**Hand-over after the visit: four-axis palletizing robot arm**

The customer packs cartons on several lines and stacks them by hand. They want a floor-mounted arm that lifts cartons off a conveyor, turns them and sets them on a pallet. Other packers have the same job, so we plan on 300 arms a year.

**What it must do**
- Carry 10 kg, gripper included, at a reach of 1,488 mm from the turning axis. Fast lifts double the load: count on 200 N at the tool face.
- Keep the carton level in every position, even while somebody frees a jammed arm by hand.
- At 1.1 m out, work with the tool face anywhere from 150 to 1,050 mm above the floor.
- Swing through at least 270° at 130°/s or more. Turn the carton at least 300° each way at 250°/s.
- Drop nothing when the power fails.
- Survive a control fault at full speed. A repair is acceptable, a scrapped arm is not.
- Know its position after a long shutdown, and after service has worked on whatever keeps that memory.

**What it must fit**
- Floor: four M16 anchors on a 270 mm square, already set.
- Gripper: ISO 9409-1-50-4-M6.
- Gripper supply: air at 6 bar through a 6 mm tube, and 24 V signals, both available close to the gripper. Some sites also lay their own vacuum hose, up to 22 mm outside, along the arm.
- Supply: 220 V, 3.5 kVA. The control cabinet stands apart and is not part of this job.
- Mass: no more than 180 kg, the limit of their lifting gear.

**Surroundings**
Indoors, with cardboard dust and some splashing: IP54. Nothing may hang where a carton can catch it while the arm swings.

# The design

### What the carton asks of the links

The shoulder stops at 80° forward, where the lower arm of 615 mm reaches out by 606 mm. The reach is thus divided into 160 mm from waist to shoulder, 606 mm of lower arm, 610 mm of forearm and 113 mm from wrist to flange axis: 1,489 mm in all. A forearm of 600 mm would end 9 mm short. The shoulder lies 457 mm above the floor. The tool face hangs 97 mm below the wrist pivot.

At 1.1 m out, the highest point needs the lower arm 27° forward and the forearm 27° up: 457 + 546 + 277 − 97 = 1,183 mm. With the lower arm 80° forward and the forearm 69° down, the tool face would pass below floor level. The required band lies inside.

### Level without a motor, and three other choices

| Choice | Alternative | What it does at the limits | Taken |
|---|---|---|---|
| Levelling | A motor and reducer at the wrist, like those of the flange (2.7 kg) | 32 N m more at the shoulder, and the carton tilts when a brake is released | Two passive parallelograms |
| Elbow | A drive on the turntable with a push link | Takes 6.9 kg off the elbow, or 42 N m of the shoulder's 412, but needs another rod and crank beside the levelling rods | Motor and reducer at the elbow |
| Waist | Motor on the axis | Blocks the middle, so the leads must swing outside, where cartons catch them | Hollow reducer, motor beside it |
| Arm castings | Iron throughout | At least 20 kg more on an arm of about 163 kg: over 180 kg | Iron for base, turntable and post, aluminium for the arm |

### The levelling rods

A bell crank on the elbow axis joins the parallelograms. Its rear lever, 226 mm back and 102 mm up, repeats the offset of a fixed pin on the rear post. Its front lever, 115 mm forward and 162 mm up, repeats that of the wrist. The upper parallelogram lies flat when the forearm rises to atan(162/115) = 54.6°, so the forearm is kept between 27° up and 85° down.

At 27° up the rod acts 92 mm from the wrist pivot. The load and the wrist's own weight make about 29 N m there, hence 0.3 kN in the rod. A catch at the end stop 6° higher, estimated at 300 N m over 73 mm, makes about 4 kN. That is 23 MPa in the 22 × 3 mm tube (179 mm²) and 43 MPa in the 11 mm neck of its end studs (95 mm²). The tube buckles only near 46 kN.

### Torque, axis by axis

The wrist does not rotate with the arm, so its load acts on the shoulder at 615 + 610 = 1,225 mm. The 113 mm overhang goes into the rods. With estimated masses, and the forearm's centre taken 0.2 m beyond the elbow, the stretched arm needs 120 (payload) + 79 (wrist) + 92 (forearm) + 46 (lower arm) + 27 (crank and rods) = 364 N m.

| Axis | Needs, N m | Rated / peak, N m | Ratio | Motor at top speed |
|---|---|---|---|---|
| Waist | 590 to reach 150°/s in 0.25 s (56 kg m², without rotor) | 430 / 1,225 | 113.9 | 2,850 rpm |
| Shoulder | 364 held, at most 728 with everything lifted at 1 g, without rotor | 412 / 1,029 | 126 | 3,150 rpm |
| Elbow | 122 held, at most 244 likewise | 205 / 612 | 107.7 | 2,690 rpm |
| Flange | 11 for a 400 × 300 mm carton in 0.1 s, without rotor | 36 / 107 | 80 | 4,000 rpm |

Waist, shoulder and elbow have cycloidal reducers whose own bearings carry the joint. The flange has a strain wave unit with a crossed roller bearing. At the waist, a 24-tooth pinion drives an 84-tooth wheel of module 2 ahead of the reducer. Every motor has a brake: the shoulder's holds 10 × 126 = 1,260 N m, the elbow's 3.2 × 107.7 = 345 N m.

### Twelve leads through a turning waist

The leads rise through a sleeve on the waist axis, whose mouth is lined to 40 mm. They are gripped in the base and again on a stand pipe in the turntable. The 427 mm between the grips twists by 150°, or 351° a metre; the cable allows 360°.

At shoulder, elbow and wrist they run in corrugated conduits on the far side, gripped at both ends. Between these they lie inside the lower arm and the forearm, but run bare over the turntable and past the elbow motor. Air and tool signals end on a plate on the forearm. A customer's vacuum hose fastens to tapped pads on the lower arm and passes under a guide with 26 mm between its posts.

### Catching a runaway arm

- **Waist:** an aluminium tube on each side of a block, with a wall of 2.5 mm, folds over 25 mm at about 22 kN: 550 J. The moving parts hold ½ × 56 × 2.62² = 192 J. Rotor and gears hold about 83 J, with the rotor taken at 0.0012 kg m², and a drive that keeps pushing at its peak adds 1,225 × 25 / 175 = 175 J: 450 J in all. A wall of 1.5 mm, folding at 11 kN, would take only 275 J. The force bends the block's foot with about 32 MPa and the striker with 48 MPa, which is little for ductile iron.
- **Shoulder:** three tubes with a wall of 1.5 mm on each face of a striker stand 12 mm proud. At 33 kN they take 396 J. The motion holds an estimated 215 J; the drive's peak and the arm's weight add (1,029 + 364) × 12 / 113.5 = 147 J: 362 J in all. At its 33 A peak, three times the rating, the motor could push with 6.4 × 3 × 126 = 2,419 N m before losses, which makes 509 J: too much. The drive itself must therefore limit the torque to 1,029 N m, even when the controller fails. Only 6.5 mm proud, the tubes would take 215 J and leave nothing for the push. The longer way costs 3° of swing at either end, which leaves 80° forward and 29° back.
- **Elbow:** a lug meets a polyurethane buffer when the elbow is fully folded. It has taken 40 J by the time it bears the drive's peak; the energy of a full-speed fold is still to be worked out. The forearm's limits to the horizontal move with the shoulder, so no elbow stop can hold them. A switch on the forearm reads a vane on the wrist and cuts the drives 1° past either limit. Five degrees later, noses on the forearm meet buffers in the wrist.

### Pieces and how they are made

At 300 a year, sand casting gives hollow links with their bosses in one piece. It asks for 1.1° of draft, core openings and 3 mm of stock on machined faces.

| Pieces | Material | Process |
|---|---|---|
| Base, turntable, rear post | Ductile iron | Sand cast, milled |
| Lower arm, forearm, bell crank, wrist bracket | A356, T6 | Sand cast, milled |
| Waist gears | 42CrMo4, hardened and tempered | Turned, hobbed last so that heat treatment cannot warp the teeth |
| Shafts, rod pins, wrist sleeve, thrust disc | 42CrMo4 | Turned; bearing journals ground |
| Rods, spacers, cable sleeve | S355 | Sawn or turned; rod studs welded in |
| Output hub, tool flange | C45 | Turned, drilled |
| Caps, stand pipe | 6061-T6 | Turned |
| Crush tubes | 6063-T6 | Turned |
| Plates, covers, brackets, retainer | S235 | Laser cut, some bent |
| Flat gaskets | EPDM, foam | Laser cut |
| Cable guide | ABS | Injection moulded |
| Encoder battery board | FR4 | Etched, assembled |

Motors, reducers, bearings, seals, rod ends, buffers, connectors and conduit fittings are bought.

### Building it and opening it again

The waist reducer goes into the upturned turntable, and both are set on the base. Shoulder drive and lower arm follow. Forearm and wrist are built on the bench and screwed to the arm's head, then come the crank and rods. Right- and left-hand threads on the rods set the flange level.

The connector plate draws out by 200 mm on service loops. Two cells keep the encoders' turn counts and are changed one at a time through a small hatch. Grease enters the waist from the rear plate; shoulder and elbow have their own plugs.

### Check against the brief

| Target | Verdict |
|---|---|
| 10 kg, 200 N at the tool face | Met on calculated torque: at most 728 of 1,029 N m at the shoulder, without rotor. The fatigue strength of the cast links remains to be calculated |
| Reach 1,488 mm | Met: 160 + 606 + 610 + 113 = 1,489 mm, with the shoulder at 80° and the forearm level |
| Level in every position | Met by geometry, once the rods are set |
| 150 to 1,050 mm high at 1.1 m | Met, up to 1,183 mm |
| Swing 270° at 130°/s | Met: 300° at 150°/s |
| Carton 300° each way at 250°/s | Met: 360° at 300°/s |
| Nothing drops | Met for the arm: its brakes exceed the held torque. The gripper must keep its own hold on the carton |
| Survives a runaway | Not shown yet: the tubes take 550 J at the waist against 450 J, but 396 J at the shoulder against an estimated 362 J, and that only with the drive's torque limited. The elbow lacks its sum. To be tested |
| Position kept | Open: the cells are changed one at a time, so the board must let either feed all encoders. Their life in a shutdown must be worked out from the standby current |
| Anchors, ISO flange | Met: 18 mm holes on a 270 mm square; circle 50, four M6, recess 31.5, pin 6 |
| Air, signals, vacuum hose | Met for air, signals and the hose along the lower arm; its way past the bell crank is to be tested |
| 220 V, 3.5 kVA | To be tested: the motors' ratings add up to 4.45 kW, though not all work at once. The draw over a cycle must be calculated first, and the drives limited if it passes 3.5 kVA |
| 180 kg | To be weighed: the budget was 150 kg, the links add up to about 163 kg by estimate, 17 kg under the limit |
| IP54 | To be tested |
| Nothing hanging | Not met as drawn: the conduits and some bare leads lie outside the castings, and the wrist's conduit bows about 240 mm out from the arm's middle. All of these need a closer path or a guard, then a test with cartons |

These weak spots stay open:
- The forces at which the tubes fold are calculated, and the shoulder's have only 9 % in hand. The crash test must confirm them, and show that the base's 8 mm walls under the waist block stand the 22 kN.
- The waist leads use 98 % of their allowed twist. If they fail a twisting test, the swing must shrink to the 270° asked for, which uses 88 %.
- The shoulder and flange motors pass their rated 3,000 rpm at top speed, where continuous torque falls. Their load over a cycle must be compared with the motors' curves.
- If the forearm's switch is bridged and the elbow drive stalls against the wrist buffers, crank and wrist lever may yield locally. With this drive's torque limited to 612 N m too, both must be calculated for 612 / 0.073 = 8.4 kN in the rod, and thickened where they yield.
- A shoulder crash tips the waist reducer with about 3.7 kN m, which its bearings must be shown to stand. A waist crash does the same to the shoulder reducer with about 2.2 kN m.

design.py (build123d, millimetres) builds the pieces and their assembly, and ends with product, the parts list, where each made piece names the folder of its shop programs. Its other words: bodies: what moves as one, the first standing still; joins: how the copies of a body hold; joints: a tree, each at 0 in the pose drawn; flexible: thin and springy; loops: pins that close a linkage; couples: gears, screws, belts and cables; cables: drawn only; order: each copy with the way it comes from, and how far; show: about six seconds of the product at work; stands: false if it is held, hung or bolted down; mounted: what a wall, door or bench holds; yearly: how many are made in a year; spec: the ratings, loads, sizes and flows of such a product; drives: what moves each axis; tools: tool points with their payload; unit: two parts of one bought reducer or screw; tolerances: datums, sizes and fits that matter, by piece. Part 1 of 5:

FILE: design.py
"""Four-axis palletizing robot arm, 10 kg at 1,488 mm.

Shoulder and elbow are driven at their joints. Two passive parallelograms, joined by the bell crank, keep the flange level.
Base and turntable are drawn in the product's frame; the other links about their own pivot, with the product's y.
"""

import functools
import math
from collections import namedtuple

from build123d import *


# ---------------------------------------------------------------- skeleton
SHOULDER_X, SHOULDER_Z = 160, 457
ARM_LENGTH, FOREARM_LENGTH, WRIST_REACH = 615, 610, 113
ARM_LEAN, FOREARM_RISE = 4.7, 11.4
REAR_LEVER = (-226, 102)  # shoulder to post pin, and elbow to the crank's rear pin
FRONT_LEVER = (115, 162)  # elbow to the crank's front pin, and wrist pivot to its pin
REAR_ROD_Y, UPPER_ROD_Y = -161, -116
J1_SWING, J2_SWING, FOREARM_SWING = 150, (-29, 80), (-85, 27)  # the waist each way, the arm forward of upright, the forearm above level
J3_SWING = (-66, math.floor(FOREARM_SWING[1] - FOREARM_RISE + ARM_LEAN + J2_SWING[1]))
DRAFT = 1.1  # on all sand castings; those of aluminium are heat treated to T6 by the foundry
STOCK = 3  # left on cast faces that are machined
LEAD_IN = 0.6  # chamfer at the mouth of a seat

# ---------------------------------------------------------------- standard parts
Thread = namedtuple("Thread", "pitch clearance head")
METRIC = {3: Thread(0.5, 3.4, 5.5), 4: Thread(0.7, 4.5, 7), 5: Thread(0.8, 5.5, 8.5), 6: Thread(1, 6.6, 10), 8: Thread(1.25, 9, 13), 10: Thread(1.5, 11, 16), 12: Thread(1.75, 13.5, 18), 14: Thread(2, 15.5, 21)}
TAPER_BORE, TAPER_OD, TAPER_WIDTH = 25, 47, 15  # taper roller bearing 32005
PIVOT_SEAL = (35, TAPER_OD, 7)
GEAR_BEARING, FOOT_BEARING, SLEEVE_SEAL = (60, 78, 10), (60, 75, 7), (50, 62, 7)  # ball bearing 6812, the one in the reducer under it, and the seal above it
EYE_BORE, EYE_BALL, EYE_BALL_WIDTH, EYE_D, EYE_WIDTH, EYE_LENGTH, EYE_THREAD, EYE_NUT = 14, 25.4, 19, 34, 13.5, 57, 25, 7  # rod end M14 and its thin nut
CORD, GROOVE_DEPTH, GROOVE_WIDTH = 2, 1.6, 2.7  # O-rings in face grooves
KEYS = {6: (25, 3.5, 2.8), 5: (16, 3, 2.3)}  # DIN 6885 by width: length, depth in the shaft and in the hub
LOCKNUT_D, LOCKNUT_T, LOCKNUT_PITCH = 38, 10.5, 1.5  # GUK 25 with its nylon insert
Clip = namedtuple("Clip", "d axis tab screw")  # P-clips: the bundle, its height, and its distance from the screw
BUNDLE_CLIP, CLIP_LEGS, CLIP_WIDTH = Clip(17.5, 11, 17.5, 5), 1.6, 12
SOCKET_SIZE, SOCKET_CUT, SOCKET_SCREWS, SOCKET_FLANGE_T, SOCKET_DEPTH = (93, 43), (65, 35), (83, 32), 5, 20  # heavy-duty connector, size 10 B
UNION_THREAD, UNION_TAIL, TOOL_SOCKET_THREAD, TOOL_SOCKET_TAIL = 14, 14, 16, 15  # air bulkhead M14x1 and M12 socket
PRESS, SLIP, RING_PRESS = 0.09, 0.02, 0.03  # on the diameter of a cap's spigot, off that of a pilot, and off the seat of a turning outer ring
GASKET_T, GASKET_RECESS, GASKET_BAND = 3, 2, 6  # foam, squeezed by a third when its plate lands on metal
RUBBER_T, RUBBER_SET = 2, 1.6  # flat gaskets, free and squeezed
MARK_WIDTH, MARK_DEPTH = 2, 1  # zero marks are milled notches; each pair lines up at the zero of its axis
# Polyurethane buffers: diameter and height, then the push-in foot, or the thread and length of the stud
J1_BUFFER, J3_BUFFER, ELBOW_BUFFER = (16, 4, 4), (20, 10, 6, 10), (25, 25, 8, 10)
CARRIER_WASHERS = {10: (10.5, 20, 2), 8: (8.4, 16, 1.6)}  # ISO 7089, 300 HV
PLUG_THREAD, PLUG_PITCH, PLUG_LENGTH = 10, 1, 8  # grease plugs DIN 906 M10x1
FITTING_D, FITTING_HEIGHT = 11, 13  # push-in fitting of the J1 grease line
EARTH_WASHER, SCREEN_WASHER = (5.3, 10, 0.6), (3.2, 6, 0.4)  # DIN 6798 A
Port = namedtuple("Port", "thread core flats")  # cable ports, and the glands and conduit fittings in them
WRIST_PORT, LOOP_PORT, J1_PORT, PORT_PITCH = Port(25, 19, 30), Port(32, 26, 36), Port(50, 40, 55), 1.5
GLAND_TAIL, GLAND_HEIGHT, J1_GLAND_HEIGHT, GLAND_GRIP, LEAD_SQUEEZE = 9, 30, 42, 12, 0.3  # an insert grips each lead over GLAND_GRIP, and dents it by LEAD_SQUEEZE
CONDUITS = {LOOP_PORT: 28.5, WRIST_PORT: 21.2}  # corrugated polyurethane, NW 23 with a bore of 22.6 and NW 17 with one of 16.4
CONDUIT_NECK, CONDUIT_BEND, CONDUIT_NOSE, CONDUIT_SOCKET, CONDUIT_NUT = 12, 30, 34, 18, (41, 5)  # of their fittings, and the lock nut's flats and height
LOOP_FOOT, LOOP_LEG, LOOP_ANGLE, LOOP_SCREWS = (39, 30), (35, 23), 45, (16, 31)  # bracket of a fitting: length and width of its foot, length and end radius of its leg
SENSOR_THREAD, SENSOR_LENGTH, SENSOR_GAP, SENSOR_NUT = 12, 50, 2, (17, 4)  # inductive safety switch M12x1
DOWEL_D, DOWEL_LENGTH, DOWEL_FLOAT = 8, 20, 0.5  # DOWEL_FLOAT: each way along a slot

# Servo motors: frame, body length, encoder cap (diameter, height), pilot (diameter, height), bolt circle, screw, flange, shaft (diameter, length), key
Servo = namedtuple("Servo", "frame length cap pilot circle screw flange shaft key")
J1_SERVO = Servo(130, 141, (86, 44), (110, 6), 145, 8, 12, (22, 45), 6)
J2_SERVO = J1_SERVO._replace(length=163, cap=(86, 38))
J3_SERVO = Servo(80, 104, (64, 24), (70, 3), 90, 6, 8, (19, 35), 6)
J4_SERVO = Servo(60, 64, (60, 20), (50, 3), 70, 5, 7, (14, 30), 5)

# Two-stage cycloidal reducers, measured from the output face: flange (diameter, from, to), its screws (circle, count, size), rear pilot (diameter, to),
# carrier diameter, its screws (circle, size, depth), bore, input gear, length, ratio. All
Reducer = namedtuple("Reducer", "flange screws pilot carrier output bore gear length ratio")
J1_REDUCER = Reducer((222, 36, 58), (204, 8, 10), (182, 68), 150, (125, 10, 19), 56, 62, 68, 32.54)
J2_REDUCER = Reducer((159, 14, 36), (145, 16, 6), (130, 54), 118, (90, 10, 19), 24, 23, 65, 126)
J3_REDUCER = Reducer((133, 14, 34), (121, 16, 5), (108, 52), 104, (88, 8, 13), 20, 19, 62, 107.66)
REDUCER_NOSE, REDUCER_SEAL, RING_PINS, RING_PIN_R, ECCENTRIC, END_WALL = 14, 4, 40, 2.5, 1.2, 8
J4_FLANGE_D, J4_FLANGE_T, J4_BODY_D, J4_LENGTH, J4_CIRCLE, J4_SCREWS, J4_RATIO = 107, 12, 86, 46, 96, 10, 80  # strain wave unit, size 25
J4_OUTPUT_D, J4_OUTPUT_CIRCLE, J4_OUTPUT_PILOT, J4_SPLINE_D, J4_CUP_DEPTH, J4_ROLLERS_Z = 74, 42, 20, 62, 30, -34  # its output takes eight M8

# ---------------------------------------------------------------- base
FOOT_TOP, FOOT_RELIEF = 23, 3
FOOT_REAR, FOOT_FRONT, FOOT_HALF, FOOT_RECESS = -157, 173, 172, 7
PAD_REAR_END, PAD_FRONT_START, PAD_FRONT_INNER = -40, 44, 60
ANCHOR_PITCH, ANCHOR_D = 270, 18
LOCATING_HOLE = (-180, 130, 10)
DRUM_R, DRUM_TOP, BASE_WALL = 161, 172, 8
BOX_REAR, BOX_FRONT, BOX_HALF, BOX_TOP = -288, -222, 150, 150
NECK_START, NECK_HALF = -186, 100
DECK_UNDER, DECK_TOP, DECK_BOSS_R = 48, 62, 83  # the deck that carries the J1 reducer
HATCH_D, HATCH_Z, HATCH_CIRCLE, HATCH_SCREWS = 222, 8, 246, 6
WINDOW_HALF, WINDOW_Z = 108, (30, 124)  # behind the connector plate
PLATE_X, PLATE_HALF, PLATE_Z, PLATE_T, PLATE_MARGIN = -289.5, 129, (10, 144), 4, 8
POWER_SOCKET, SIGNAL_SOCKET, GREASE_INLET, AIR_INLET, EARTH_SCREW = (86, 77), (6, 77), (46, 46), (46, 77), (46, 108)  # on the plate
BOARD_AT, BOARD_SIZE, BOARD_MARGIN, BOARD_T, STANDOFF = (-60, 77), (84, 88), 5, 1.6, 20
BOARD_PLUGS, PLUG_PINS = [(x, y) for y in (-30, -13) for x in (-17, 17)], 2.5  # of the four encoders, and the pitch of their pins
BOARD_TRUNKS = [(x - PLUG_PINS, y - 8) for x, y in BOARD_PLUGS]  # of the lead from each drive
CELLS, CELL_PEG, CELL_PEG_D = [(0, 1), (0, 19)], (23.24, 6), 2.64  # two Keystone 2460 holders for an AA cell, on the board's back
CELL_HATCH, CELL_COVER, CELL_COVER_PITCH = (38, 62), (50, 88), 76  # in the plate over them
SLEEVE_BORE, SLEEVE_FLANGE, SLEEVE_CIRCLE, SLEEVE_TOP, BUSH = 42, (80, 4), 68, 183, (40, 44, 30, 52, 2)  # BUSH lines its mouth: bore, outside, length, flange
CLAMP_X, CLAMP_Z, CLAMP_SIZE, CLAMP_T, CLAMP_SCREW = -185, 34, (84, 42), 22, (32, 48)  # the clamp of the harness, on two pillars behind the window
PILLAR_SIZE, PILLAR_TOP, BASE_EARTH, DRAIN_D = (30, 14), 76, (CLAMP_SCREW[0], 68), 8
# The J1 stop: a block with an aluminium tube on each side, which folds up over 25 mm at about 22 kN and is then replaced
BLOCK_FACE, BLOCK_TOP = (-24, 13), 171  # each face, inward and outward from its tube
CRUSH_D, CRUSH_WALL, CRUSH_FLOOR, CRUSH_LENGTH = 16, 2.5, 3, 44
CRUSH_R, CRUSH_ANGLE, CRUSH_BACK, CRUSH_Z = 175, 20, 41, 162.5  # a tube is tangent to this radius at this angle, and starts so far before

# ---------------------------------------------------------------- turntable
RIM_R, RIM_UNDER, RIM_TOP, DOME_R, TABLE_WALL = 174, 174, 208, 166, 8
FLOOR_Z, CHAMBER_TOP, GEAR_BEARING_Z = 186, 173, 160
PIPE_SEAT, PIPE_Z, PIPE_SPIGOT, PIPE_D, PIPE_TOP = 44, 207, 16, 56, 250  # the stand pipe that carries the gland, in a boss over the sleeve
RETAINER, RETAINER_CIRCLE, RETAINER_GAP = (73.5, 112, 2), 100, 0.2  # the ring under the centre bearing: bore, outside, thickness; it clears its boss, and so clamps
TABLE_CLIP_AT, CLIP_RIB = (63, 70, 358), (16, 24)  # the screw of the clip that holds the leads of J1 and J2, and the section of its rib
SEAT_Z, BEAM_HALF = 274, 190  # the cross beam, whose near end carries the post
DOME = [(DOME_R, 262, 90), (130, 334, 60), (78, 374, 0)]
RIB = [(146, 186, -18, 198), (226, 258, -46, 430)]  # under the shoulder, at its foot and head: from x, to x, near side, level
RAMP = [(80, 400, 0), (72, 353, 40), (-45, SEAT_Z - 2, 60)]
BEAM = [(-145, 197, 4), (44, 197, 2), (44, 222, 10), (24, 286, 10), (9, 304, 9), (-11, 287, 20), (-50, SEAT_Z - 1, 40), (-168, SEAT_Z - 1, 2), (-168, 257, 10)]
BEAM_ROOM = [(-139, 205, 6), (36, 205, 6), (16, 281, 6), (8, 291, 4), (-6, 279, 20), (-46, SEAT_Z - 16, 20), (-159, SEAT_Z - 16, 4)]  # it follows the crest
WELL = (-122, 51, -46, 172)  # round the J1 motor and the harness
GEAR_MODULE, WHEEL_TEETH, PINION_TEETH, GEAR_BACKLASH, J1_MOTOR_ANGLE = 2, 84, 24, 0.1, 116
WHEEL_Z, WHEEL_WIDTH, WHEEL_WEB, WHEEL_BORE, WHEEL_RECESS, WHEEL_CIRCLE = 140, 18, 8, 66, 148, 78
WHEEL_ACCESS_D, WHEEL_ACCESS_ANGLE = 14, 15  # holes in the web, through which the screws of the retainer are driven, past the flange of the centre gear
PINION_WIDTH, PINION_HUB, PINION_LENGTH = 20, 36, 37
HOUSING_R, HOUSING_FACE, J2_MOTOR_Y, OUTPUT_Y = 103, -86, 22, -92  # OUTPUT_Y: the output faces of the J2 and J3 reducers
WEB_T = 26  # between dome and shoulder
STRIKER_X, STRIKER_HALF, STRIKER_Z = (165, 187), 19, (157, 248)
EAR_X, EAR_Z = (97, 135), (213, 228)
J2_STOPS, J2_STOP_R = (21, 168), 122  # angles of the two stop faces on the housing
J2_MARK = 34  # the angle of the marks with the arm upright
SHOULDER_EAR = ((-102, 22), 78)  # the heel of the bracket of the shoulder loop, and the way in which it points
TABLE_BOSSES, TABLE_BOSS_R = [(-24, -100, 301), (-156, 122, 291)], 9  # each with a tapped hole
TURNTABLE_PLUG, HOUSING_PLUG_R = (-66, -18), 76

# ---------------------------------------------------------------- rear post
POST_FOOT_X, POST_FOOT_HEIGHT, POST_Y = (-165, -61), 29, (-147, -121)
POST_TOP_R, POST_RIM, POST_POCKET, POST_RIB = 27, 11, 10, 9
POST_SCREWS = [(x, y) for x in (-128, -84) for y in (-171, -135)]  # from below
POST_DOWELS = [(-152, -135), (-106, -171)]

# ---------------------------------------------------------------- lower arm
HUB_R, HUB_FACE, ARM_BACK, ARM_NEAR, ARM_FAR, ARM_WALL = 84, -119, -88, -183, -114, 7
HEAD_R, HEAD_FACE, HEAD_FLANGE_R, HEAD_FLANGE_Y, HEAD_BOSS_R, HEAD_BOSS_Y = 62, -148, 70, -110, 34, -158
HEAD_HOLLOW = (54, -128)  # diameter and floor
ARM_BOW, ARM_MIDDLE = 13, -40  # the angle at which the bowed arm leaves its two hubs, and its middle line half way up
ARM_FRONT_EDGE = [(12, 165, 150), (5, 330, 1200), (12, 470, 400)]
ARM_REAR_EDGE = [(-73, 500, 400), (-88, 415, 500), (-87, 195, 400), (-108, 64, 130)]
SCREW_FLOOR, HUB_POCKET_D, SHOULDER_CAP_D, CAP_SEAT, CAP_T = -104.5, 118, 138, -117.4, 3
KIDNEY_WIDTH, KIDNEY_ANGLE, KIDNEY_PITCH = 18, -5, 30  # three pockets at 120 degrees, each over three screws
ARM_PADS, PAD_PITCH, PAD_WIDTH, PAD_HEIGHT = (225, 355), 54, 19, 6
GUIDE_Z, GUIDE_SIZE, GUIDE_TOP, GUIDE_Y, GUIDE_WALL = 290, (102, 102), (64, 58), (-175, -215, -242), 3
GUIDE_NOTCH, GUIDE_SCREW_PITCH, GUIDE_SCREW_SINK = 56, 36, 5
ARM_COLLAR, ARM_PLAIN = 14, (185, 235, 410, 455)  # the wall round the two windows, and the levels between which it thins to ARM_WALL and back
ARM_BOSS_R, ARM_BOSS_Y = 42, -92  # the round boss on the far side, behind the cable guide
ARM_PORTS, ARM_EARTH, PRY_ANGLE = ((GUIDE_Z, ARM_BOSS_Y), (392, ARM_FAR)), (-12, 492), 200  # each port's level and face
ARM_FITTINGS = ((90, 206), (45, 240))  # the bend of the fitting in each port, and the way in which it points
HUB_OUTLET, HEAD_OUTLET, OUTLET_D, HUB_SUMP = (230, -98), (175, -120), 6, (50, 9.5)  # old grease leaves J2 and J3 on their output side: angle and y
# The J2 stop: three aluminium tubes on each face of a striker meet their lug one degree past the range, and fold up at about 33 kN until metal meets
J2_TUBE_LENGTH, J2_TUBE_WALL, J2_TUBE_PITCH, J2_STROKE = 22, 1.5, 19, 12  # J2_STROKE: how far they stand out past the striker's foot
ARM_STRIKER_R, ARM_STRIKER_Y, ARM_STRIKER_HALF, J2_OVERRUN = (105.5, 126, 150), (-61, -3), 30, 8  # stem and head, the ends of the row of tubes; the angle past the range at which metal meets
ARM_STRIKER_ROOT = (44, 17)  # it flares toward the arm, clear of the lugs: the half widths
STUB_PILOT, STUB_CIRCLE, STUB_FLANGE_D, STUB_FLANGE_T, STUB_SEAT = 30, 51, 66, 10, 3.5
# The J3 stop: the lug of the folded forearm meets a buffer on a block behind the head. The drive's peak presses it at 15 MPa, and by then it has taken 40 J
ELBOW_STOP_R, ELBOW_STOP_Y, STOP_BLOCK, STOP_BLOCK_TOP, J3_OVERRUN = 91, -74, (26, 22), -63, 1

# ---------------------------------------------------------------- forearm
ROOT_R, TIP_R, TIP_HALF, FOREARM_WALL, FOREARM_CHAMFER = 76, 32, 36, 6, 12
FOREARM_NEAR, FOREARM_SIDE, FOREARM_PARTING = -60, 34, -8
FOREARM_UNDER = [(120, -31, 400), (310, -12, 900), (480, -22, 600)]
FOREARM_OVER = [(500, 50, 500), (260, 69, 2500)]
FOREARM_PADS, FOREARM_PAD_PITCH = ((240, 72), (488, 53)), 28
LUG_FACE, FOREARM_LUG_R, FOREARM_LUG_Y = -17, 99, -85  # the angle of the face that meets the buffer
FOREARM_LUG = [(98, -22, 3), (94, 4, 3), (74, 5, 1)]  # its back
J3_MOTOR_Y, J3_MOTOR_WALL, J3_POCKET_D, ROOT_INLET = 10, 21, 116, (225, -24)  # ROOT_INLET: angle and y of the grease port
FOREARM_PORTS, SERVICE_AT, SERVICE_SIZE, SERVICE_WINDOW = ((190, 24), (456, 16)), (370, 25), (84, 44), (56, 32)
FOREARM_EARTH, SERVICE_PITCH, SERVICE_Y = (120, 10), 28, 36
ELBOW_EAR = ((-76, 30), 231)  # the heel of the bracket of the elbow loop, and the way in which it points
# The forearm's swing depends on J2 as well, so no stop at one joint can end it. A switch in the forearm reads a vane on the wrist, and opens the stop circuit past either end
SENSOR_R, SENSOR_ANGLE, VANE_R, VANE_CORNER = 46, 192, 53, 2.5
SENSOR_TRIP, NOSE_OVERRUN = 1, 6  # the angles past the swing at which it trips, and at which the noses catch what the brake leaves
# The two noses on the tip, each drawn as it meets its buffer in the wrist
RISE_NOSE, FALL_NOSE = [(4, -27, 1), (43, -40, 5), (52, -14, 2), (20, -14, 1)], [(22, -12, 1), (44, -12, 1), (44, -5, 3), (26, 12, 1)]

# ---------------------------------------------------------------- bell crank and rods
CRANK_Y, CRANK_WEB, CRANK_RIM = (-211, -187), 14, 7
CRANK_HUB_R, CRANK_HUB_Y, PIN_BOSS_R, CRANK_FRONT_Y = 37, (-223, -170), 27, -142
CRANK_EDGES = [(62, 76, 260), (-60, 124, 800), (-110, 35, 500)]  # front, top and rear, all hollow
CRANK_RIB, CRANK_RIB_Y = 13, (-173, -149)  # behind the front leg: its width, and its back at the hub and at the pin
CRANK_KEEL, CRANK_KEEL_Y = (6, 25), (-170.5, -156, -145)  # a deeper rib beside it, from and to this far in from the edge; its back at the hub, past the head and at the pin
CRANK_WINDOWS = [[(-34, 13, 14), (-19, 52, 30), (-46, 113, 20), (-160, 106, 13), (-163, 84, 13), (-104, 58, 300)],
                 [(28, 30, 21), (58, 90, 200), (100, 157, 13), (26, 133, 300), (-36, 119, 17), (-1, 50, 30)]]
CRANK_BEARING_Y = -178  # back of the inner bearing
CIRCLIP_T, CIRCLIP_GROOVE = 1.75, (49.5, 1.85)  # DIN 472 for a bore of 47, between the two outer rings
PIN_WALL, PIN_POCKET_D, PIN_THREAD, PIN_HEAD = 9, 40, 10, (22, 8)
SPACER_D, LONG_SPACER, SHORT_SPACER = 38, 16.5, 4.5
PIVOT_CAP_D, HUB_CAP_D, CAP_SPIGOT, CAP_RING, CAP_REBATE = 2 * PIN_BOSS_R, 2 * CRANK_HUB_R, 5, 2.5, 1.2
ROD_D, ROD_WALL, ROD_END = 22, 3, 89  # ROD_END: from an eye to the tube
STUD_COLLAR, STUD_FLATS, STUD_THREAD, STUD_SPIGOT = 14, 19, 40, 20

# ---------------------------------------------------------------- wrist
CUP_R, CUP_UNDER, CUP_TOP, LEVER_WALL, LEVER_FLANGE, FORK_HALF, FORK_END = 63, -34, 0, 19, 9, 38, 58
CHEEK_R, CHEEK_Y, WRIST_CAP_CIRCLE, WRIST_CAP_SCREWS = 33, 75, 56, 6
WRIST_CAP_PORTS, WRIST_CAP_JACKS = (36, 90), (WRIST_CAP_CIRCLE, 115)  # two pairs of small holes: circle, angle
WRIST_CAP_T, WRIST_CAP_SEAT = 5, 11  # the screws lie in seats that break through the rim
# The far side sets the two bearings: a screw in a plate presses a disc on the outer ring. It is turned in until the wrist drags, backed off by 10 degrees, and locked
SETTING_T, SETTING_SCREW, SETTING_NUT, THRUST_DISC, THRUST_RECESS, THRUST_CIRCLE = 5, (10, 1, 16), (17, 5), 6.5, (38, 1.5), 26  # SETTING_SCREW: thread, pitch, length
LEVER_BOSS_R, LEVER_BOSS_Y = 28, (-90, -45)
LEVER_WINDOW = [(33, 2, 30), (155, 2, 26), (122, 148, 23)]
LEVER_KEEL_Y, LEVER_KEEL_X, LEVER_KEEL_SET = -31.5, (20, 134), 4  # a rib behind the rear strut and the neck: its back, its ends, and how far it stands back from the window
J4_MARK, LEVER_HOLES = -9, [((158, -44, 42), -46), ((141, -57, 134), -64)]  # the angle of the marks; two small holes in the lever's front, and the way each looks
WRIST_BUFFERS, WRIST_LEDGE = [(46, -23), (42, 15)], 12  # the buffers under the tongue and on the ledge of the fork, and the thickness of these
WRIST_PADS, WRIST_PAD_Z, WRIST_PAD_PITCH, WRIST_PAD_WIDTH = (56, WRIST_REACH), -17, 18, 12
WRIST_BEARING_Y, WRIST_SEAL_Y, WRIST_SHAFT_D, WRIST_SCREW_Y = 52, 41, 28, 8
FRONT_PAD_HALF, PAD_RISE = 13, 4  # a third pad lies on the front of the cup
J4_MOTOR_Z, J4_POCKET_D, WRIST_EARTH = -24, 84, (127, 51)
WRIST_EAR, WRIST_EAR_R, WRIST_EAR_T = (82, 22), 19, 12  # it takes the fitting of the wrist loop
TOOL_FLANGE_T, TOOL_CIRCLE, TOOL_RECESS, TOOL_PIN = 15, 50, 31.5, 6  # ISO 9409-1-50-4-M6
OUTPUT_HUB_D, OUTPUT_HUB_T, OUTPUT_HUB_CIRCLE, TOOL_FLOOR = 72, 8, 63, 9  # between the reducer and the flange, which is cupped over it


# ---------------------------------------------------------------- ways of drawing
X, Y, Z = Vector(1, 0, 0), Vector(0, 1, 0), Vector(0, 0, 1)
ROUND = "round"
LOW = (Align.CENTER, Align.CENTER, Align.MIN)


def polar(r, angle, about=(0, 0)):
    return about[0] + r * math.cos(math.radians(angle)), about[1] + r * math.sin(math.radians(angle))


def ring(d, count, first=0, about=(0, 0)):
    """Points evenly spaced on a circle."""
    return [polar(d / 2, first + 360 * k / count, about) for k in range(count)]


def spot(axis, u, v, h):
    """The point (u, v) of a drawing that is seen along the axis, at h along it."""
    return {"x": Vector(h, u, v), "y": Vector(u, h, v), "z": Vector(u, v, h)}[axis]


def box_nodes(u0, u1, v0, v1, r):
    return [(u0, v0, r), (u1, v0, r), (u1, v1, r), (u0, v1, r)]


def centred(width, height, r, about=(0, 0)):
    return box_nodes(about[0] - width / 2, about[0] + width / 2, about[1] - height / 2, about[1] + height / 2, r)


def turned_by(nodes, angle, about=(0, 0)):
    """The same nodes, turned about their origin and moved to another."""
    c, s = math.cos(math.radians(angle)), math.sin(math.radians(angle))
    return [(about[0] + u * c - v * s, about[1] + u * s + v * c, *rest) for u, v, *rest in nodes]


def outline(nodes, axis="z", at=0, inset=0):
    """A closed outline of lines and tangent arcs, anticlockwise. A node is a corner (u, v, radius), or a circle (u, v, radius, ROUND) that it wraps."""
    sides = []
    for a, b in zip(nodes, nodes[1:] + nodes[:1]):
        ra, rb = (n[2] if ROUND in n else 0 for n in (a, b))
        heading = math.atan2(b[1] - a[1], b[0] - a[0]) - math.asin((rb - ra) / math.dist(a[:2], b[:2]))
        sides.append((heading, Vector(-math.sin(heading), math.cos(heading))))
    bends = []
    for node, (before, left_before), (after, left_after) in zip(nodes, sides[-1:] + sides[:-1], sides):
        centre, turn = Vector(node[:2]), (after - before) % math.tau
        r = node[2] - inset
        if ROUND not in node:
            turn -= math.tau * (turn > math.pi)
            r = math.copysign(max(node[2] - math.copysign(1, turn) * inset, 0.5), turn) if node[2] else 0
            centre += (left_before + left_after) * ((r + inset) / (1 + left_before.dot(left_after)))
        rim = [centre + Vector(math.sin(h), -math.cos(h)) * r for h in (before, before + turn / 2, after)]
        bends.append([spot(axis, p.X, p.Y, at) for p in (rim if r else rim[:1])])
    edges = []
    for bend, following in zip(bends, bends[1:] + bends[:1]):
        if len(bend) == 3:
            edges.append(Edge.make_three_point_arc(*bend))
        edges.append(Edge.make_line(bend[-1], following[0]))
    return Wire(edges)


def prism(nodes, axis, start, end, inset=0):
    """An outline extruded along an axis."""
    return Solid.extrude(Face(outline(nodes, axis, start, inset)), spot(axis, 0, 0, end - start))


def drafted(nodes, axis, start, end, parting, true_at=None, inset=0, draft=DRAFT, edge=(0, 0)):
    """An outline extruded with draft on both sides of the parting. It has its drawn size at true_at; edge rounds its two ends."""
    slope = math.tan(math.radians(draft))
    spare = abs(true_at - parting) if true_at is not None else 0
    levels = [start, parting, end] if start < parting < end else [start, end]
    solid = Solid.make_loft([outline(nodes, axis, h, inset + slope * (abs(h - parting) - spare)) for h in levels], ruled=True)
    for radius, side in zip(edge, (0, -1)):
        if radius:
            solid = solid.fillet(radius, solid.faces().sort_by(Axis((0, 0, 0), spot(axis, 0, 0, 1)))[side].edges())
    return solid


def spun(profile, axis="z", about=(0, 0), inset=0):
    """A profile of corners (r, h) or (r, h, radius), revolved about an axis."""
    nodes = [(*p, 0)[:3] for p in profile]
    place = Plane(spot(axis, *about, 0), x_dir=spot(axis, 1, 0, 0), z_dir=spot(axis, 0, 0, 1))
    return place * Solid.revolve(Face(outline(nodes, "y", 0, inset)), 360, Axis.Z)


def boss(r, axis, about, start, end, parting, edge=(0, 0), draft=DRAFT):
    """A round cast boss, drafted from the parting; r holds where it is widest."""
    widest = min(max(parting, start), end)
    slim = lambda h: r - math.tan(math.radians(draft)) * abs(h - widest)
    waist = [(r, widest)] if start < widest < end else []
    return spun([(0, start), (slim(start), start, edge[0]), *waist, (slim(end), end, edge[1]), (0, end)], axis, about)


def oblong(length, width, about=(0, 0), angle=0):
    """Nodes of a pad with round ends, length between their centres."""
    return turned_by([(-length / 2, 0, width / 2, ROUND), (length / 2, 0, width / 2, ROUND)], angle, about)


# What is machined: a cut starts at its points and goes along way. The programs are written from the same lists.
Cut = namedtuple("Cut", "kind note points way d depth cored extra", defaults=(0, None))


def on(axis, h, *points):
    return [spot(axis, u, v, h) for u, v in points]


def skim(note, points, way, d, cored=0, over=STOCK + 1):
    """A round spot face whose finished level lies at the points."""
    return Cut("pocket", note, [p - way * over for p in points], way, d, over, cored)


def flat(note, axis, h, way, u0, u1, v0, v1, over=STOCK + 1):
    """A milled rectangle whose finished level lies at h."""
    return Cut("flat", note, [spot(axis, u, v, h) - way * over for u, v in ((u0, v0), (u1, v1))], way, 20, over, 0, (axis, box_nodes(u0, u1, v0, v1, 10)))


def pocket(note, points, way, d, depth, cored=0):
    return Cut("pocket", note, points, way, d, depth, cored)


def seat(note, points, way, d, depth, cored=0, in_line=False):
    """A fitting bore with a lead-in. One that is in line with another is left to the line bore."""
    return Cut("seat", note, points, way, d, depth, cored, in_line)


def line_bore(note, points, way, d, depth):
    return Cut("line", note, points, way, d, depth)


def drill(note, points, way, d, depth, through=True):
    return Cut("drill", note, points, way, d, depth, 0, through)


def ream(note, points, way, d, depth, through=False):
    return Cut("ream", note, points, way, d, depth, 0, through)


def tap(note, points, way, d, depth, through=False, pitch=None):
    return Cut("tap", note, points, way, d, depth, pitch or METRIC[d].pitch, through)


def mark(note, axis, h, way, about, angle, r0, r1, depth=MARK_DEPTH):
    """A notch along a radius."""
    return Cut("mark", note, on(axis, h, polar(r0, angle, about), polar(r1, angle, about)), way, MARK_WIDTH, depth)


def dowel_slot(note, axis, h, way, at, about, depth, through=False):
    """A drilled hole that is opened to a slot along its radius: the dowel in it clocks, and leaves the centring to the pilot."""
    middle, centre = on(axis, h, at, about)
    along = (middle - centre).normalized() * DOWEL_FLOAT
    return drill(note, [middle], way, DOWEL_D - 0.2, depth + 1, through), Cut("slot", note, [middle - along, middle + along], way, DOWEL_D, depth)


def port(points, way, wall, size=LOOP_PORT):
    return tap("cable port", points, way, size.thread, wall + 1, True, PORT_PITCH)


def rim_place(about, r, angle, y):
    """A point on a round hub, and the way inward from it."""
    return spot("y", *polar(r, angle, about), y), spot("y", *polar(-1, angle), 0)


def grease_outlet(note, mouth, way, depth):
    """A drilled way from the rim, and the thread of its plug."""
    return tap(note, [mouth - way], way, PLUG_THREAD, PLUG_LENGTH + 3, pitch=PLUG_PITCH), drill(note, [mouth - way], way, OUTLET_D, depth)


def loop_screws(ear, about=(0, 0)):
    """The two screws of a loop's bracket."""
    heel, angle = ear
    return turned_by(turned_by([(u, 0) for u in LOOP_SCREWS], angle, heel), 0, about)


def loop_ear(ear, inward, about=(0, 0)):
    """Nodes of the ear under such a bracket. It grows out of a hub, which lies to its left (inward = 1) or to its right."""
    heel, angle = ear
    across = sorted((-inward * (LOOP_FOOT[1] / 2 - 2), inward * LOOP_FOOT[1] * 1.3))
    return turned_by(turned_by(box_nodes(0, LOOP_FOOT[0] + 1, *across, 6), angle, heel), 0, about)


def drilled_size(cut):
    """Diameter and full-diameter depth of the drill that starts a hole."""
    if cut.kind == "tap":
        return round((cut.d - cut.cored) * 10 + 0.01) / 10, cut.depth + (0 if cut.extra else 3 * cut.cored)
    if cut.kind == "ream":
        return cut.d - 0.2, cut.depth + (0 if cut.extra else 1)
    return cut.d, cut.depth


def removed(cut):
    """The room that a cut clears."""
    if cut.kind == "flat":
        axis, nodes = cut.extra
        start = cut.points[0].dot(spot(axis, 0, 0, 1))
        return [prism(nodes, axis, start, start + cut.depth * cut.way.dot(spot(axis, 0, 0, 1)))]
    if cut.kind == "kidney":
        across = Plane(cut.points[0], z_dir=cut.way)
        path = Edge.make_three_point_arc(*(across.to_local_coords(p) for p in cut.points))
        return [Solid.extrude(across * Face(Wire([path]).offset_2d(cut.d / 2)), cut.way * cut.depth)]
    if cut.kind == "mark":
        start, end = cut.points
        return [Plane((start + end) / 2, x_dir=end - start, z_dir=cut.way) * prism(oblong((end - start).length, cut.d), "z", -1, cut.depth)]
    if cut.kind == "slot":
        start, end = cut.points
        place, length = Plane((start + end) / 2, x_dir=end - start, z_dir=cut.way), (end - start).length
        mouth = Solid.extrude_taper(Face(outline(oblong(length, cut.d + 2 * LEAD_IN), "z", 0)), Z * 2 * LEAD_IN, 45)
        return [place * mouth, place * prism(oblong(length, cut.d), "z", 0, cut.depth)]
    r = cut.d / 2
    wall = [(r + LEAD_IN, 0), (r, LEAD_IN)] if cut.kind in ("seat", "ream") else [(r, 0)]
    floor = [(r, cut.depth), (0, cut.depth)]
    if cut.kind in ("drill", "ream", "tap") and not cut.extra:
        d, depth = drilled_size(cut)
        floor = [(r, cut.depth), *([(d / 2, cut.depth), (d / 2, depth)] if d < cut.d else []), (0, depth + d / 2 * math.tan(math.radians(20)))]
    tool = spun([(0, 0), *wall, *floor])
    return [Plane(p, z_dir=cut.way) * tool for p in cut.points]


def machine(cuts):
    """Takes the cuts out of the piece that is being built."""
    for cut in cuts:
        add(removed(cut), mode=Mode.SUBTRACT, clean=False)


def bolt_ring(reducer, about=(0, 0), first=0):
    circle, count, _ = reducer.screws
    return ring(circle, count, first + 180 / count, about)


# ---------------------------------------------------------------- places
SHOULDER = (SHOULDER_X, SHOULDER_Z)
ELBOW = polar(ARM_LENGTH, 90 + ARM_LEAN, SHOULDER)
WRIST = polar(FOREARM_LENGTH, FOREARM_RISE, ELBOW)
POST_PIN = (SHOULDER_X + REAR_LEVER[0], SHOULDER_Z + REAR_LEVER[1])
HEAD, TIP, J4_AXIS, ORIGIN = (0, ARM_LENGTH), (FOREARM_LENGTH, 0), (WRIST_REACH, 0), (0, 0)
J1_MOTOR = polar(GEAR_MODULE * (WHEEL_TEETH + PINION_TEETH) / 2, J1_MOTOR_ANGLE)
J1_FLANGE_Z = DECK_TOP + J1_REDUCER.flange[2]
J2_FLANGE_Y, J3_FLANGE_Y = (OUTPUT_Y + r.flange[2] for r in (J2_REDUCER, J3_REDUCER))
J1_OUTPUT_SCREWS = ring(J1_REDUCER.output[0], 9)
J2_OUTPUT_SCREWS = ring(J2_REDUCER.output[0], 9, 90)
J3_OUTPUT_ANGLES = [KIDNEY_ANGLE + 120 * group + KIDNEY_PITCH * k for group in range(3) for k in (-1, 0, 1)]
J3_OUTPUT_SCREWS = [polar(J3_REDUCER.output[0] / 2, a) for a in J3_OUTPUT_ANGLES]
J1_DOWEL, J2_DOWEL, J3_DOWEL = (polar(r.output[0] / 2, a) for r, a in ((J1_REDUCER, 20), (J2_REDUCER, 270), (J3_REDUCER, KIDNEY_ANGLE + 60)))  # one clocks each carrier
SLOPE = math.tan(math.radians(DRAFT))
DRAFTED_UP = Vector(0, SLOPE, 1).normalized()  # out of a cast top on the far side of the parting


# ---------------------------------------------------------------- base
def both_sides(nodes):
    """A plan that is symmetric about y = 0, from its half on the near side."""
    return nodes + [(u, -v, *rest) for u, v, *rest in reversed(nodes)]


BOX_PLAN = both_sides([(BOX_REAR, -BOX_HALF, 5), (BOX_FRONT, -BOX_HALF, 7), (NECK_START, -NECK_HALF, 8), (-126, -NECK_HALF, 30), (-96, -124, 5)])
PLATE_SCREWS = [(y, z) for y in (-PLATE_HALF + PLATE_MARGIN, 0, PLATE_HALF - PLATE_MARGIN) for z in (PLATE_Z[0] + PLATE_MARGIN, PLATE_Z[1] - PLATE_MARGIN)]
SLEEVE_SCREWS, HATCH_HOLES, DECK_PORT = ring(SLEEVE_CIRCLE, 4, 45), ring(HATCH_CIRCLE, HATCH_SCREWS, 30), (0, 46)
PLATE_SEAL = (-WINDOW_HALF - GASKET_BAND, WINDOW_HALF + GASKET_BAND, WINDOW_Z[0] - GASKET_BAND, WINDOW_Z[1] + GASKET_BAND)
CLAMP_SCREWS = [(side * CLAMP_SCREW[0], CLAMP_SCREW[1]) for side in (1, -1)]
CRUSH_ROOT, *BLOCK_CORNERS = turned_by([(CRUSH_R + r, -CRUSH_BACK) for r in (0, *BLOCK_FACE)], 180 + CRUSH_ANGLE)
CRUSH_TUBES = [(Vector(CRUSH_ROOT[0], side * CRUSH_ROOT[1], CRUSH_Z), Vector(*polar(1, 180 + side * (CRUSH_ANGLE + 90)), SLOPE).normalized()) for side in (1, -1)]


@functools.cache
def base_outside():
    side, front = FOOT_HALF - FOOT_RECESS, FOOT_FRONT - FOOT_RECESS
    foot = both_sides([(BOX_FRONT - 20, 1 - BOX_HALF, 1), (FOOT_REAR + 10, 1 - BOX_HALF, 1), (FOOT_REAR + 10, -side, 1), (front, -side, 12)])
    pads = [(FOOT_REAR, PAD_REAR_END, FOOT_HALF - 75, FOOT_HALF, 4), (PAD_FRONT_START, FOOT_FRONT, PAD_FRONT_INNER, FOOT_HALF, 7)]
    block = both_sides([(*at, 2) for at in BLOCK_CORNERS[::-1]])
    with BuildPart() as base:
        add(drafted(foot, "z", FOOT_RELIEF, FOOT_TOP, FOOT_RELIEF, edge=(0, 2)))
        for x0, x1, y0, y1, r in pads:
            for near, far in ((y0, y1), (-y1, -y0)):
                add(drafted(box_nodes(x0, x1, near, far, r), "z", -STOCK, FOOT_TOP, FOOT_RELIEF, edge=(0, 2)))
        add(drafted(BOX_PLAN, "z", FOOT_RELIEF, BOX_TOP, FOOT_RELIEF, BOX_TOP / 2, edge=(0, 3)))
        add(drafted(box_nodes(BOX_REAR - STOCK, BOX_REAR + 6, -PLATE_HALF - 3, PLATE_HALF + 3, 2), "z", FOOT_RELIEF, PLATE_Z[1] + 3, FOOT_RELIEF, PLATE_Z[1]))
        toe = DRUM_R + (DRUM_TOP - FOOT_TOP) * SLOPE
        with BuildPart():
            add(spun([(0, FOOT_TOP - 5), (toe + 6, FOOT_TOP - 5), (toe + 6, FOOT_TOP), (toe, FOOT_TOP, 5), (DRUM_R, DRUM_TOP + STOCK), (0, DRUM_TOP + STOCK)]))
            add(drafted(foot, "z", FOOT_RELIEF, DRUM_TOP + STOCK, FOOT_RELIEF, draft=1), mode=Mode.INTERSECT)
        add(drafted(block, "z", BOX_TOP - 2, BLOCK_TOP, BOX_TOP - 2, CRUSH_Z, edge=(0, 0.5)))
    return base.part

@functools.cache
def base_rooms():
    """The room of the reducer above the deck, and that of the cables under it and in the box.."""
    inner, floor = DRUM_R - BASE_WALL, FOOT_RELIEF + BASE_WALL
    upper = spun([(0, DECK_TOP + 3 + STOCK), (DECK_BOSS_R, DECK_TOP + 3 + STOCK, 3), (DECK_BOSS_R + 8, DECK_TOP, 6), (inner - 2, DECK_TOP, 8), (inner + 1, DRUM_TOP + 30), (0, DRUM_TOP + 30)])
    with BuildPart() as lower:
        add(spun([(0, -25), (HATCH_D / 2 - 1, -25), (HATCH_D / 2, FOOT_RELIEF), (HATCH_D / 2 - 0.3, floor + 4, 3), (inner, floor + 4, 8), (inner - 1, DECK_TOP - 10, 8),
                  (DECK_BOSS_R + 12, DECK_TOP - 10, 6), (DECK_BOSS_R, DECK_UNDER - STOCK, 3), (0, DECK_UNDER - STOCK)]))
        with BuildPart(mode=Mode.PRIVATE) as box:
            add(drafted(BOX_PLAN, "z", floor, BOX_TOP - BASE_WALL, FOOT_RELIEF, BOX_TOP / 2, inset=BASE_WALL))
            add(spun([(0, 0), (inner - 14, 0), (inner - 14, DECK_TOP - 10), (DRUM_R + 2, DECK_TOP - 10, 8), (DRUM_R, DRUM_TOP), (0, DRUM_TOP)]), mode=Mode.SUBTRACT)
        add(box.part)
        add(prism(box_nodes(-WINDOW_HALF, WINDOW_HALF, *WINDOW_Z, 10), "x", BOX_REAR - 20, BOX_REAR + 14))
        # Bosses keep the screws of both plates blind
        add([boss(8, "x", at, BOX_REAR, BOX_REAR + 15, BOX_REAR, (0, 2)) for at in PLATE_SCREWS], mode=Mode.SUBTRACT)
        add([boss(7, "z", at, HATCH_Z, HATCH_Z + 14, HATCH_Z, (0, 2)) for at in HATCH_HOLES], mode=Mode.SUBTRACT)
        add([prism(centred(*PILLAR_SIZE, 2, (CLAMP_X + PILLAR_SIZE[0] / 2, y)), "z", floor - 1, PILLAR_TOP) for y, _ in CLAMP_SCREWS], mode=Mode.SUBTRACT)
    return upper, lower.part


BASE_CUTS = [
    flat("near feet", "z", 0, Z, FOOT_REAR - 12, FOOT_FRONT + 12, -FOOT_HALF - 8, -PAD_FRONT_INNER + 8),
    flat("far feet", "z", 0, Z, FOOT_REAR - 12, FOOT_FRONT + 12, PAD_FRONT_INNER - 8, FOOT_HALF + 8),
    skim("recess for the bottom cover", on("z", HATCH_Z, ORIGIN), Z, HATCH_CIRCLE + 16, HATCH_D - 4, HATCH_Z),
    pocket("recess for its gasket", on("z", HATCH_Z, ORIGIN), Z, HATCH_D + 2 * GASKET_BAND, GASKET_RECESS, HATCH_D - 4),
    skim("underside of the deck", on("z", DECK_UNDER, ORIGIN), Z, 2 * DECK_BOSS_R + 12),
    pocket("O-ring of the sleeve", on("z", DECK_UNDER, ORIGIN), Z, SLEEVE_SEAL[0] + 2 * GROOVE_WIDTH, GROOVE_DEPTH),
    drill("anchor holes", on("z", 0, *ring(ANCHOR_PITCH * math.sqrt(2), 4, 45)), Z, ANCHOR_D, FOOT_TOP + 1),
    drill("locating holes", on("z", FOOT_RELIEF, *[(LOCATING_HOLE[0], side * LOCATING_HOLE[1]) for side in (1, -1)]), Z, LOCATING_HOLE[2], FOOT_TOP),
    drill("screws of the J1 carrier", on("z", DECK_UNDER, *J1_OUTPUT_SCREWS), Z, METRIC[10].clearance, 21),
    *dowel_slot("dowel of the J1 carrier", "z", DECK_TOP, -Z, J1_DOWEL, ORIGIN, DOWEL_LENGTH / 2 + 0.5),
    tap("screws of the sleeve", on("z", DECK_UNDER, *SLEEVE_SCREWS), Z, 5, 8),
    tap("J1 grease inlet", on("z", DECK_UNDER, DECK_PORT), Z, PLUG_THREAD, 21, True, PLUG_PITCH),
    tap("screws of the bottom cover", on("z", HATCH_Z, *HATCH_HOLES), Z, 4, 7.5),
    skim("rim of the drum", on("z", DRUM_TOP, ORIGIN), -Z, 2 * DRUM_R + 6, 2 * (DRUM_R - BASE_WALL) - 4),
    skim("boss of the deck", on("z", DECK_TOP + 3, ORIGIN), -Z, 2 * DECK_BOSS_R + 12),
    seat("pilot of the J1 carrier", on("z", DECK_TOP + 3, ORIGIN), -Z, J1_REDUCER.carrier, 3),
    seat("seat of the sleeve", on("z", DECK_TOP, ORIGIN), -Z, SLEEVE_SEAL[0], DECK_TOP - DECK_UNDER + 1),
    flat("face of the connector plate", "x", PLATE_X, X, -PLATE_HALF - 10, PLATE_HALF + 10, -6, PLATE_Z[1] + 10, 6),
    flat("recess for its gasket", "x", PLATE_X + GASKET_RECESS, X, *PLATE_SEAL, GASKET_RECESS),
    tap("screws of the connector plate", on("x", PLATE_X, *PLATE_SCREWS), X, 5, 9.5),
    tap("pillars: harness clamp and earth wires", on("x", CLAMP_X, *CLAMP_SCREWS, BASE_EARTH), X, 5, 9.5),
    mark("zero of J1", "z", BLOCK_TOP, -Z, ORIGIN, 180, RIM_R + 2, RIM_R + 13),
    drill("drain", on("y", DRUM_R + 4, (0, DECK_TOP + DRAIN_D / 2 + 0.3)), -Y, DRAIN_D, 26),
    *[tap("crush tube", [at], -out, 6, 10.5) for at, out in CRUSH_TUBES]]


@functools.cache
def base_casting():
    with BuildPart() as base:
        add(base_outside())
        for room in base_rooms():
            add(room, mode=Mode.SUBTRACT)
    return base.part


def make_base():
    with BuildPart() as base:
        add(base_casting())
        machine(BASE_CUTS)
    return base.part


# ---------------------------------------------------------------- turntable
def ramp(inset=0):
    """All that lies under the turntable's top, which rises from the post's seat to the shoulder."""
    return drafted([(-220, 100, 0), (220, 100, 0), (220, 400, 0), *RAMP, (-220, SEAT_Z - 2, 0)], "y", -200, 200, 0, -140, inset=inset)


def radial_block(r0, r1, first, last, about=(0, 0), r=2):
    return [(*polar(radius, angle, about), r) for radius, angle in ((r0, first), (r1, first), (r1, last), (r0, last))]


@functools.cache
def turntable_outside():
    web = [(120, 215, 1), (180, 215, 1), (236, 400, 1), (110, 420, 1), (70, 355, 1)]
    rib = [outline([(x0 + 1, near, 9), (x1 - 1, near, 9), (x1, 0, 0), (x1 - 0.4, 14, 9), (x0 + 0.4, 14, 9), (x0, 0, 0)], "z", z) for x0, x1, near, z in RIB]
    lugs = [([(92, -9, 1), (116, -6, 2), (*polar(J2_STOP_R, J2_STOPS[0]), 2), (*polar(94, J2_STOPS[0]), 1)], -78),
            (radial_block(94, J2_STOP_R, J2_STOPS[1], J2_STOPS[1] + 6), -72), (radial_block(94, J2_STOP_R - 5, J2_STOPS[1] + 3, J2_STOPS[1] + 18), -48),
            ([(22, -90, 2), (40, -113, 2), (62, -95, 2), (46, -76, 2)], -84), ([(-84, -50, 1), (-87, -84, 1.5), (-57, -84, 1.5), (-50, -70, 1)], -84),
            ([(-78, -60, 1), (-75, -96, 2), (-56, -104, 2), (-45, -80, 1)], -74)]
    with BuildPart() as table:
        add(spun([(0, RIM_UNDER), (RIM_R, RIM_UNDER), (RIM_R, RIM_TOP, 3), (DOME_R, RIM_TOP + 1, 3), *DOME, (0, DOME[-1][1])]))
        add(ramp(), mode=Mode.INTERSECT)
        add(drafted(web, "y", -WEB_T, 0, 0))
        fillet([e for e in table.edges().filter_by_position(Axis.Y, -WEB_T - 0.01, -WEB_T + 0.01) if e.geom_type != GeomType.LINE and e.length > 5 and e.bounding_box().size.Y < 0.1], 14)
        add(drafted(BEAM, "y", -BEAM_HALF, BEAM_HALF, 0, BEAM_HALF, edge=(1.2, 1.2)))
        add(drafted(box_nodes(POST_FOOT_X[0] - 1, POST_FOOT_X[1] + 1, SEAT_Z - 12, SEAT_Z + STOCK, 2), "y", -BEAM_HALF + 0.5, 0, 0, -BEAM_HALF))
        add(drafted(box_nodes(WELL[0] - 10, WELL[1] - 13, RIM_UNDER + 0.5, RIM_TOP, 8), "y", 0, BEAM_HALF - 6, 0))  # floor under the J1 motor
        add(drafted(box_nodes(*EAR_X, *EAR_Z, 4), "y", -BEAM_HALF, BEAM_HALF, 0, BEAM_HALF, edge=(2.5, 2.5)))
        add(Solid.make_loft(rib, ruled=True))
        add(drafted(box_nodes(*STRIKER_X, *STRIKER_Z, 3), "y", -STRIKER_HALF, STRIKER_HALF, 0, edge=(2, 2)))
        add(spun([(0, HOUSING_FACE - STOCK), (HOUSING_R - 1.7, HOUSING_FACE - STOCK), (HOUSING_R, 0), (HOUSING_R - 0.1, 4, 3), (88, 6, 4), (87, J2_MOTOR_Y + STOCK), (0, J2_MOTOR_Y + STOCK)], "y", SHOULDER))
        for nodes, near in lugs:
            add(drafted(turned_by(nodes, 0, SHOULDER), "y", near, 0, 0, near, edge=(0.8, 0)))
        add(drafted(turned_by(box_nodes(HOUSING_R + 1, 130, -20, 20, 9), 0, SHOULDER), "y", -90, -48, -90), mode=Mode.SUBTRACT)
        add(drafted(loop_ear(SHOULDER_EAR, -1, SHOULDER), "y", 0, J2_MOTOR_Y + STOCK, 0))
        x, y, top = TABLE_CLIP_AT
        add(drafted(centred(*CLIP_RIB, 3, (x, top - CLIP_RIB[1] / 2)), "y", 0, y + 10, 0, y, edge=(0, 2)))
        for x, y, top in TABLE_BOSSES:
            pad = box_nodes(x - TABLE_BOSS_R, x + TABLE_BOSS_R, SEAT_Z - 12, top, 3)
            add(drafted(pad, "y", *sorted((y + math.copysign(TABLE_BOSS_R, y), y - math.copysign(TABLE_BOSS_R, y))), 0, y, edge=(2, 2)))
        add(boss(J1_REDUCER.flange[0] / 2 + 3, "z", ORIGIN, J1_FLANGE_Z - STOCK, RIM_UNDER + 2, RIM_UNDER))
        add(boss(39, "z", J1_MOTOR, J1_FLANGE_Z, RIM_UNDER + 2, RIM_UNDER, (5, 0)))  # round the pinion
    return table.part


@functools.cache
def turntable_rooms():
    """The tub with the motor well, the gear chamber under it, and the grease room of the shoulder.."""
    floor, wall = FLOOR_Z + STOCK, TABLE_WALL
    with BuildPart() as tub:
        add(spun([(0, floor), (DOME_R - wall, floor, 6), (DOME_R - wall, 260, 82), (123, 329, 52), (84, 358), (0, 358)]))
        add(ramp(wall), mode=Mode.INTERSECT)
        add(prism(BEAM_ROOM, "y", wall - BEAM_HALF, BEAM_HALF - wall))
        add(drafted(box_nodes(*WELL, 14), "z", floor, 390, 390, floor))
        add(boss(PIPE_D / 2, "z", ORIGIN, floor - 1, PIPE_Z, floor), mode=Mode.SUBTRACT)
    pilot, hub = J1_REDUCER.pilot[0] / 2 - 2, RETAINER[1] / 2
    chamber = spun([(0, 100), (pilot + 1, 100), (pilot, CHAMBER_TOP, 4), (hub + 4, CHAMBER_TOP, 4), (hub, GEAR_BEARING_Z - STOCK, 3), (0, GEAR_BEARING_Z - STOCK)])
    mouth, bore, motor = J2_REDUCER.flange[0] / 2, J2_REDUCER.pilot[0] / 2 - STOCK, J2_SERVO.pilot[0] / 2 - STOCK
    shoulder = spun([(0, -115), (mouth - 1, -115), (mouth, J2_FLANGE_Y - STOCK, 3), (bore, J2_FLANGE_Y - STOCK, 3), (bore, -32, 3), (HOUSING_R - 10, -32, 8), (HOUSING_R - 10, -6, 8),
                     (motor, -2, 3), (motor - 0.5, 50), (0, 50)], "y", SHOULDER)
    return tub.part, chamber, shoulder


def motor_screws(servo, about=(0, 0)):
    return ring(servo.circle, 4, 45, about)


HOUSING_PLUG, RETAINER_SCREWS = polar(HOUSING_PLUG_R, 270, SHOULDER), ring(RETAINER_CIRCLE, 4, 45)
HOUSING_EARTH = (SHOULDER_X - 74, SHOULDER_Z - 32)
TURNTABLE_CUTS = [
    skim("face of the J1 case", on("z", J1_FLANGE_Z, ORIGIN), Z, J1_REDUCER.flange[0] + 10, J1_REDUCER.pilot[0] - 6),
    seat("pilot of the J1 case", on("z", J1_FLANGE_Z, ORIGIN), Z, J1_REDUCER.pilot[0], 12, J1_REDUCER.pilot[0] - 6),
    tap("screws of the J1 case", on("z", J1_FLANGE_Z, *bolt_ring(J1_REDUCER, first=J1_MOTOR_ANGLE)), Z, 10, 21),
    skim("boss of the centre gear", on("z", GEAR_BEARING_Z + RETAINER_GAP, ORIGIN), Z, RETAINER[1] + 10),
    seat("bearing of the centre gear", on("z", GEAR_BEARING_Z + RETAINER_GAP, ORIGIN), Z, GEAR_BEARING[1], GEAR_BEARING[2] - RETAINER_GAP),
    tap("screws of its retainer", on("z", GEAR_BEARING_Z + RETAINER_GAP, *RETAINER_SCREWS), Z, 4, 7),
    pocket("relief of its inner ring", on("z", GEAR_BEARING_Z + GEAR_BEARING[2], ORIGIN), Z, 72, 1.5),
    seat("seal of the sleeve", on("z", GEAR_BEARING_Z + GEAR_BEARING[2] + 1.5, ORIGIN), Z, SLEEVE_SEAL[1], SLEEVE_SEAL[2] + 0.5),
    pocket("end of the sleeve", on("z", FLOOR_Z - 7, ORIGIN), Z, SLEEVE_SEAL[0] + 4, SLEEVE_TOP + 2 - FLOOR_Z + 7),
    seat("way of the harness", on("z", SLEEVE_TOP + 2, ORIGIN), Z, SLEEVE_BORE, PIPE_Z - SLEEVE_TOP - 1),
    mark("zero of J1", "z", RIM_UNDER, Z, ORIGIN, 180, RIM_R - 6, RIM_R + 2, 2 * MARK_DEPTH),
    pocket("driver's way to the post screws", on("z", RIM_UNDER - 1, *POST_SCREWS), Z, 18, SEAT_Z - 14 - RIM_UNDER + 1),
    flat("seat of the J1 motor", "z", FLOOR_Z, -Z, J1_MOTOR[0] - 68, J1_MOTOR[0] + 68, J1_MOTOR[1] - 68, J1_MOTOR[1] + 68),
    seat("pilot of the J1 motor", on("z", FLOOR_Z, J1_MOTOR), -Z, J1_SERVO.pilot[0], J1_SERVO.pilot[1] + 0.5),
    pocket("room of the pinion", on("z", FLOOR_Z - J1_SERVO.pilot[1] - 0.5, J1_MOTOR), -Z, 60, 51.5),
    tap("screws of the J1 motor, over the chamber", on("z", FLOOR_Z, *motor_screws(J1_SERVO, J1_MOTOR)[2:]), -Z, 8, 16),
    tap("screws of the J1 motor, outside", on("z", FLOOR_Z, *motor_screws(J1_SERVO, J1_MOTOR)[:2]), -Z, 8, 13, True),
    seat("seat of the stand pipe", on("z", PIPE_Z, ORIGIN), -Z, PIPE_SEAT, PIPE_SPIGOT + 0.5, SLEEVE_BORE),
    tap("screw of the harness clip", [Vector(TABLE_CLIP_AT)], -DRAFTED_UP, 5, 10),
    *[tap("boss", [Vector(at) + Z * 0.5], -Z, 6, 12.5) for at in TABLE_BOSSES],
    skim("seat of the J1 grease plug", on("z", FLOOR_Z, TURNTABLE_PLUG), -Z, 18),
    tap("J1 grease outlet", on("z", FLOOR_Z, TURNTABLE_PLUG), -Z, PLUG_THREAD, 15, True, PLUG_PITCH),
    flat("seat of the post", "z", SEAT_Z, -Z, POST_FOOT_X[0] - 12, POST_FOOT_X[1] + 6, -BEAM_HALF - 10, POST_Y[1] + 6, 8),
    drill("screws of the post", on("z", SEAT_Z, *POST_SCREWS), -Z, METRIC[10].clearance, 15),
    ream("dowels of the post", on("z", SEAT_Z, *POST_DOWELS), -Z, DOWEL_D, DOWEL_LENGTH / 2),
    skim("face of the shoulder housing", on("y", HOUSING_FACE, SHOULDER), Y, 2 * HOUSING_R + 4, J2_REDUCER.flange[0] - 4),
    pocket("room of the J2 flange", on("y", HOUSING_FACE, SHOULDER), Y, J2_REDUCER.flange[0] + 5, J2_FLANGE_Y - HOUSING_FACE, J2_REDUCER.pilot[0] - 8),
    seat("pilot of the J2 case", on("y", J2_FLANGE_Y, SHOULDER), Y, J2_REDUCER.pilot[0], 25, J2_REDUCER.pilot[0] - 8),
    tap("screws of the J2 case", on("y", J2_FLANGE_Y, *bolt_ring(J2_REDUCER, SHOULDER)), Y, 6, 15),
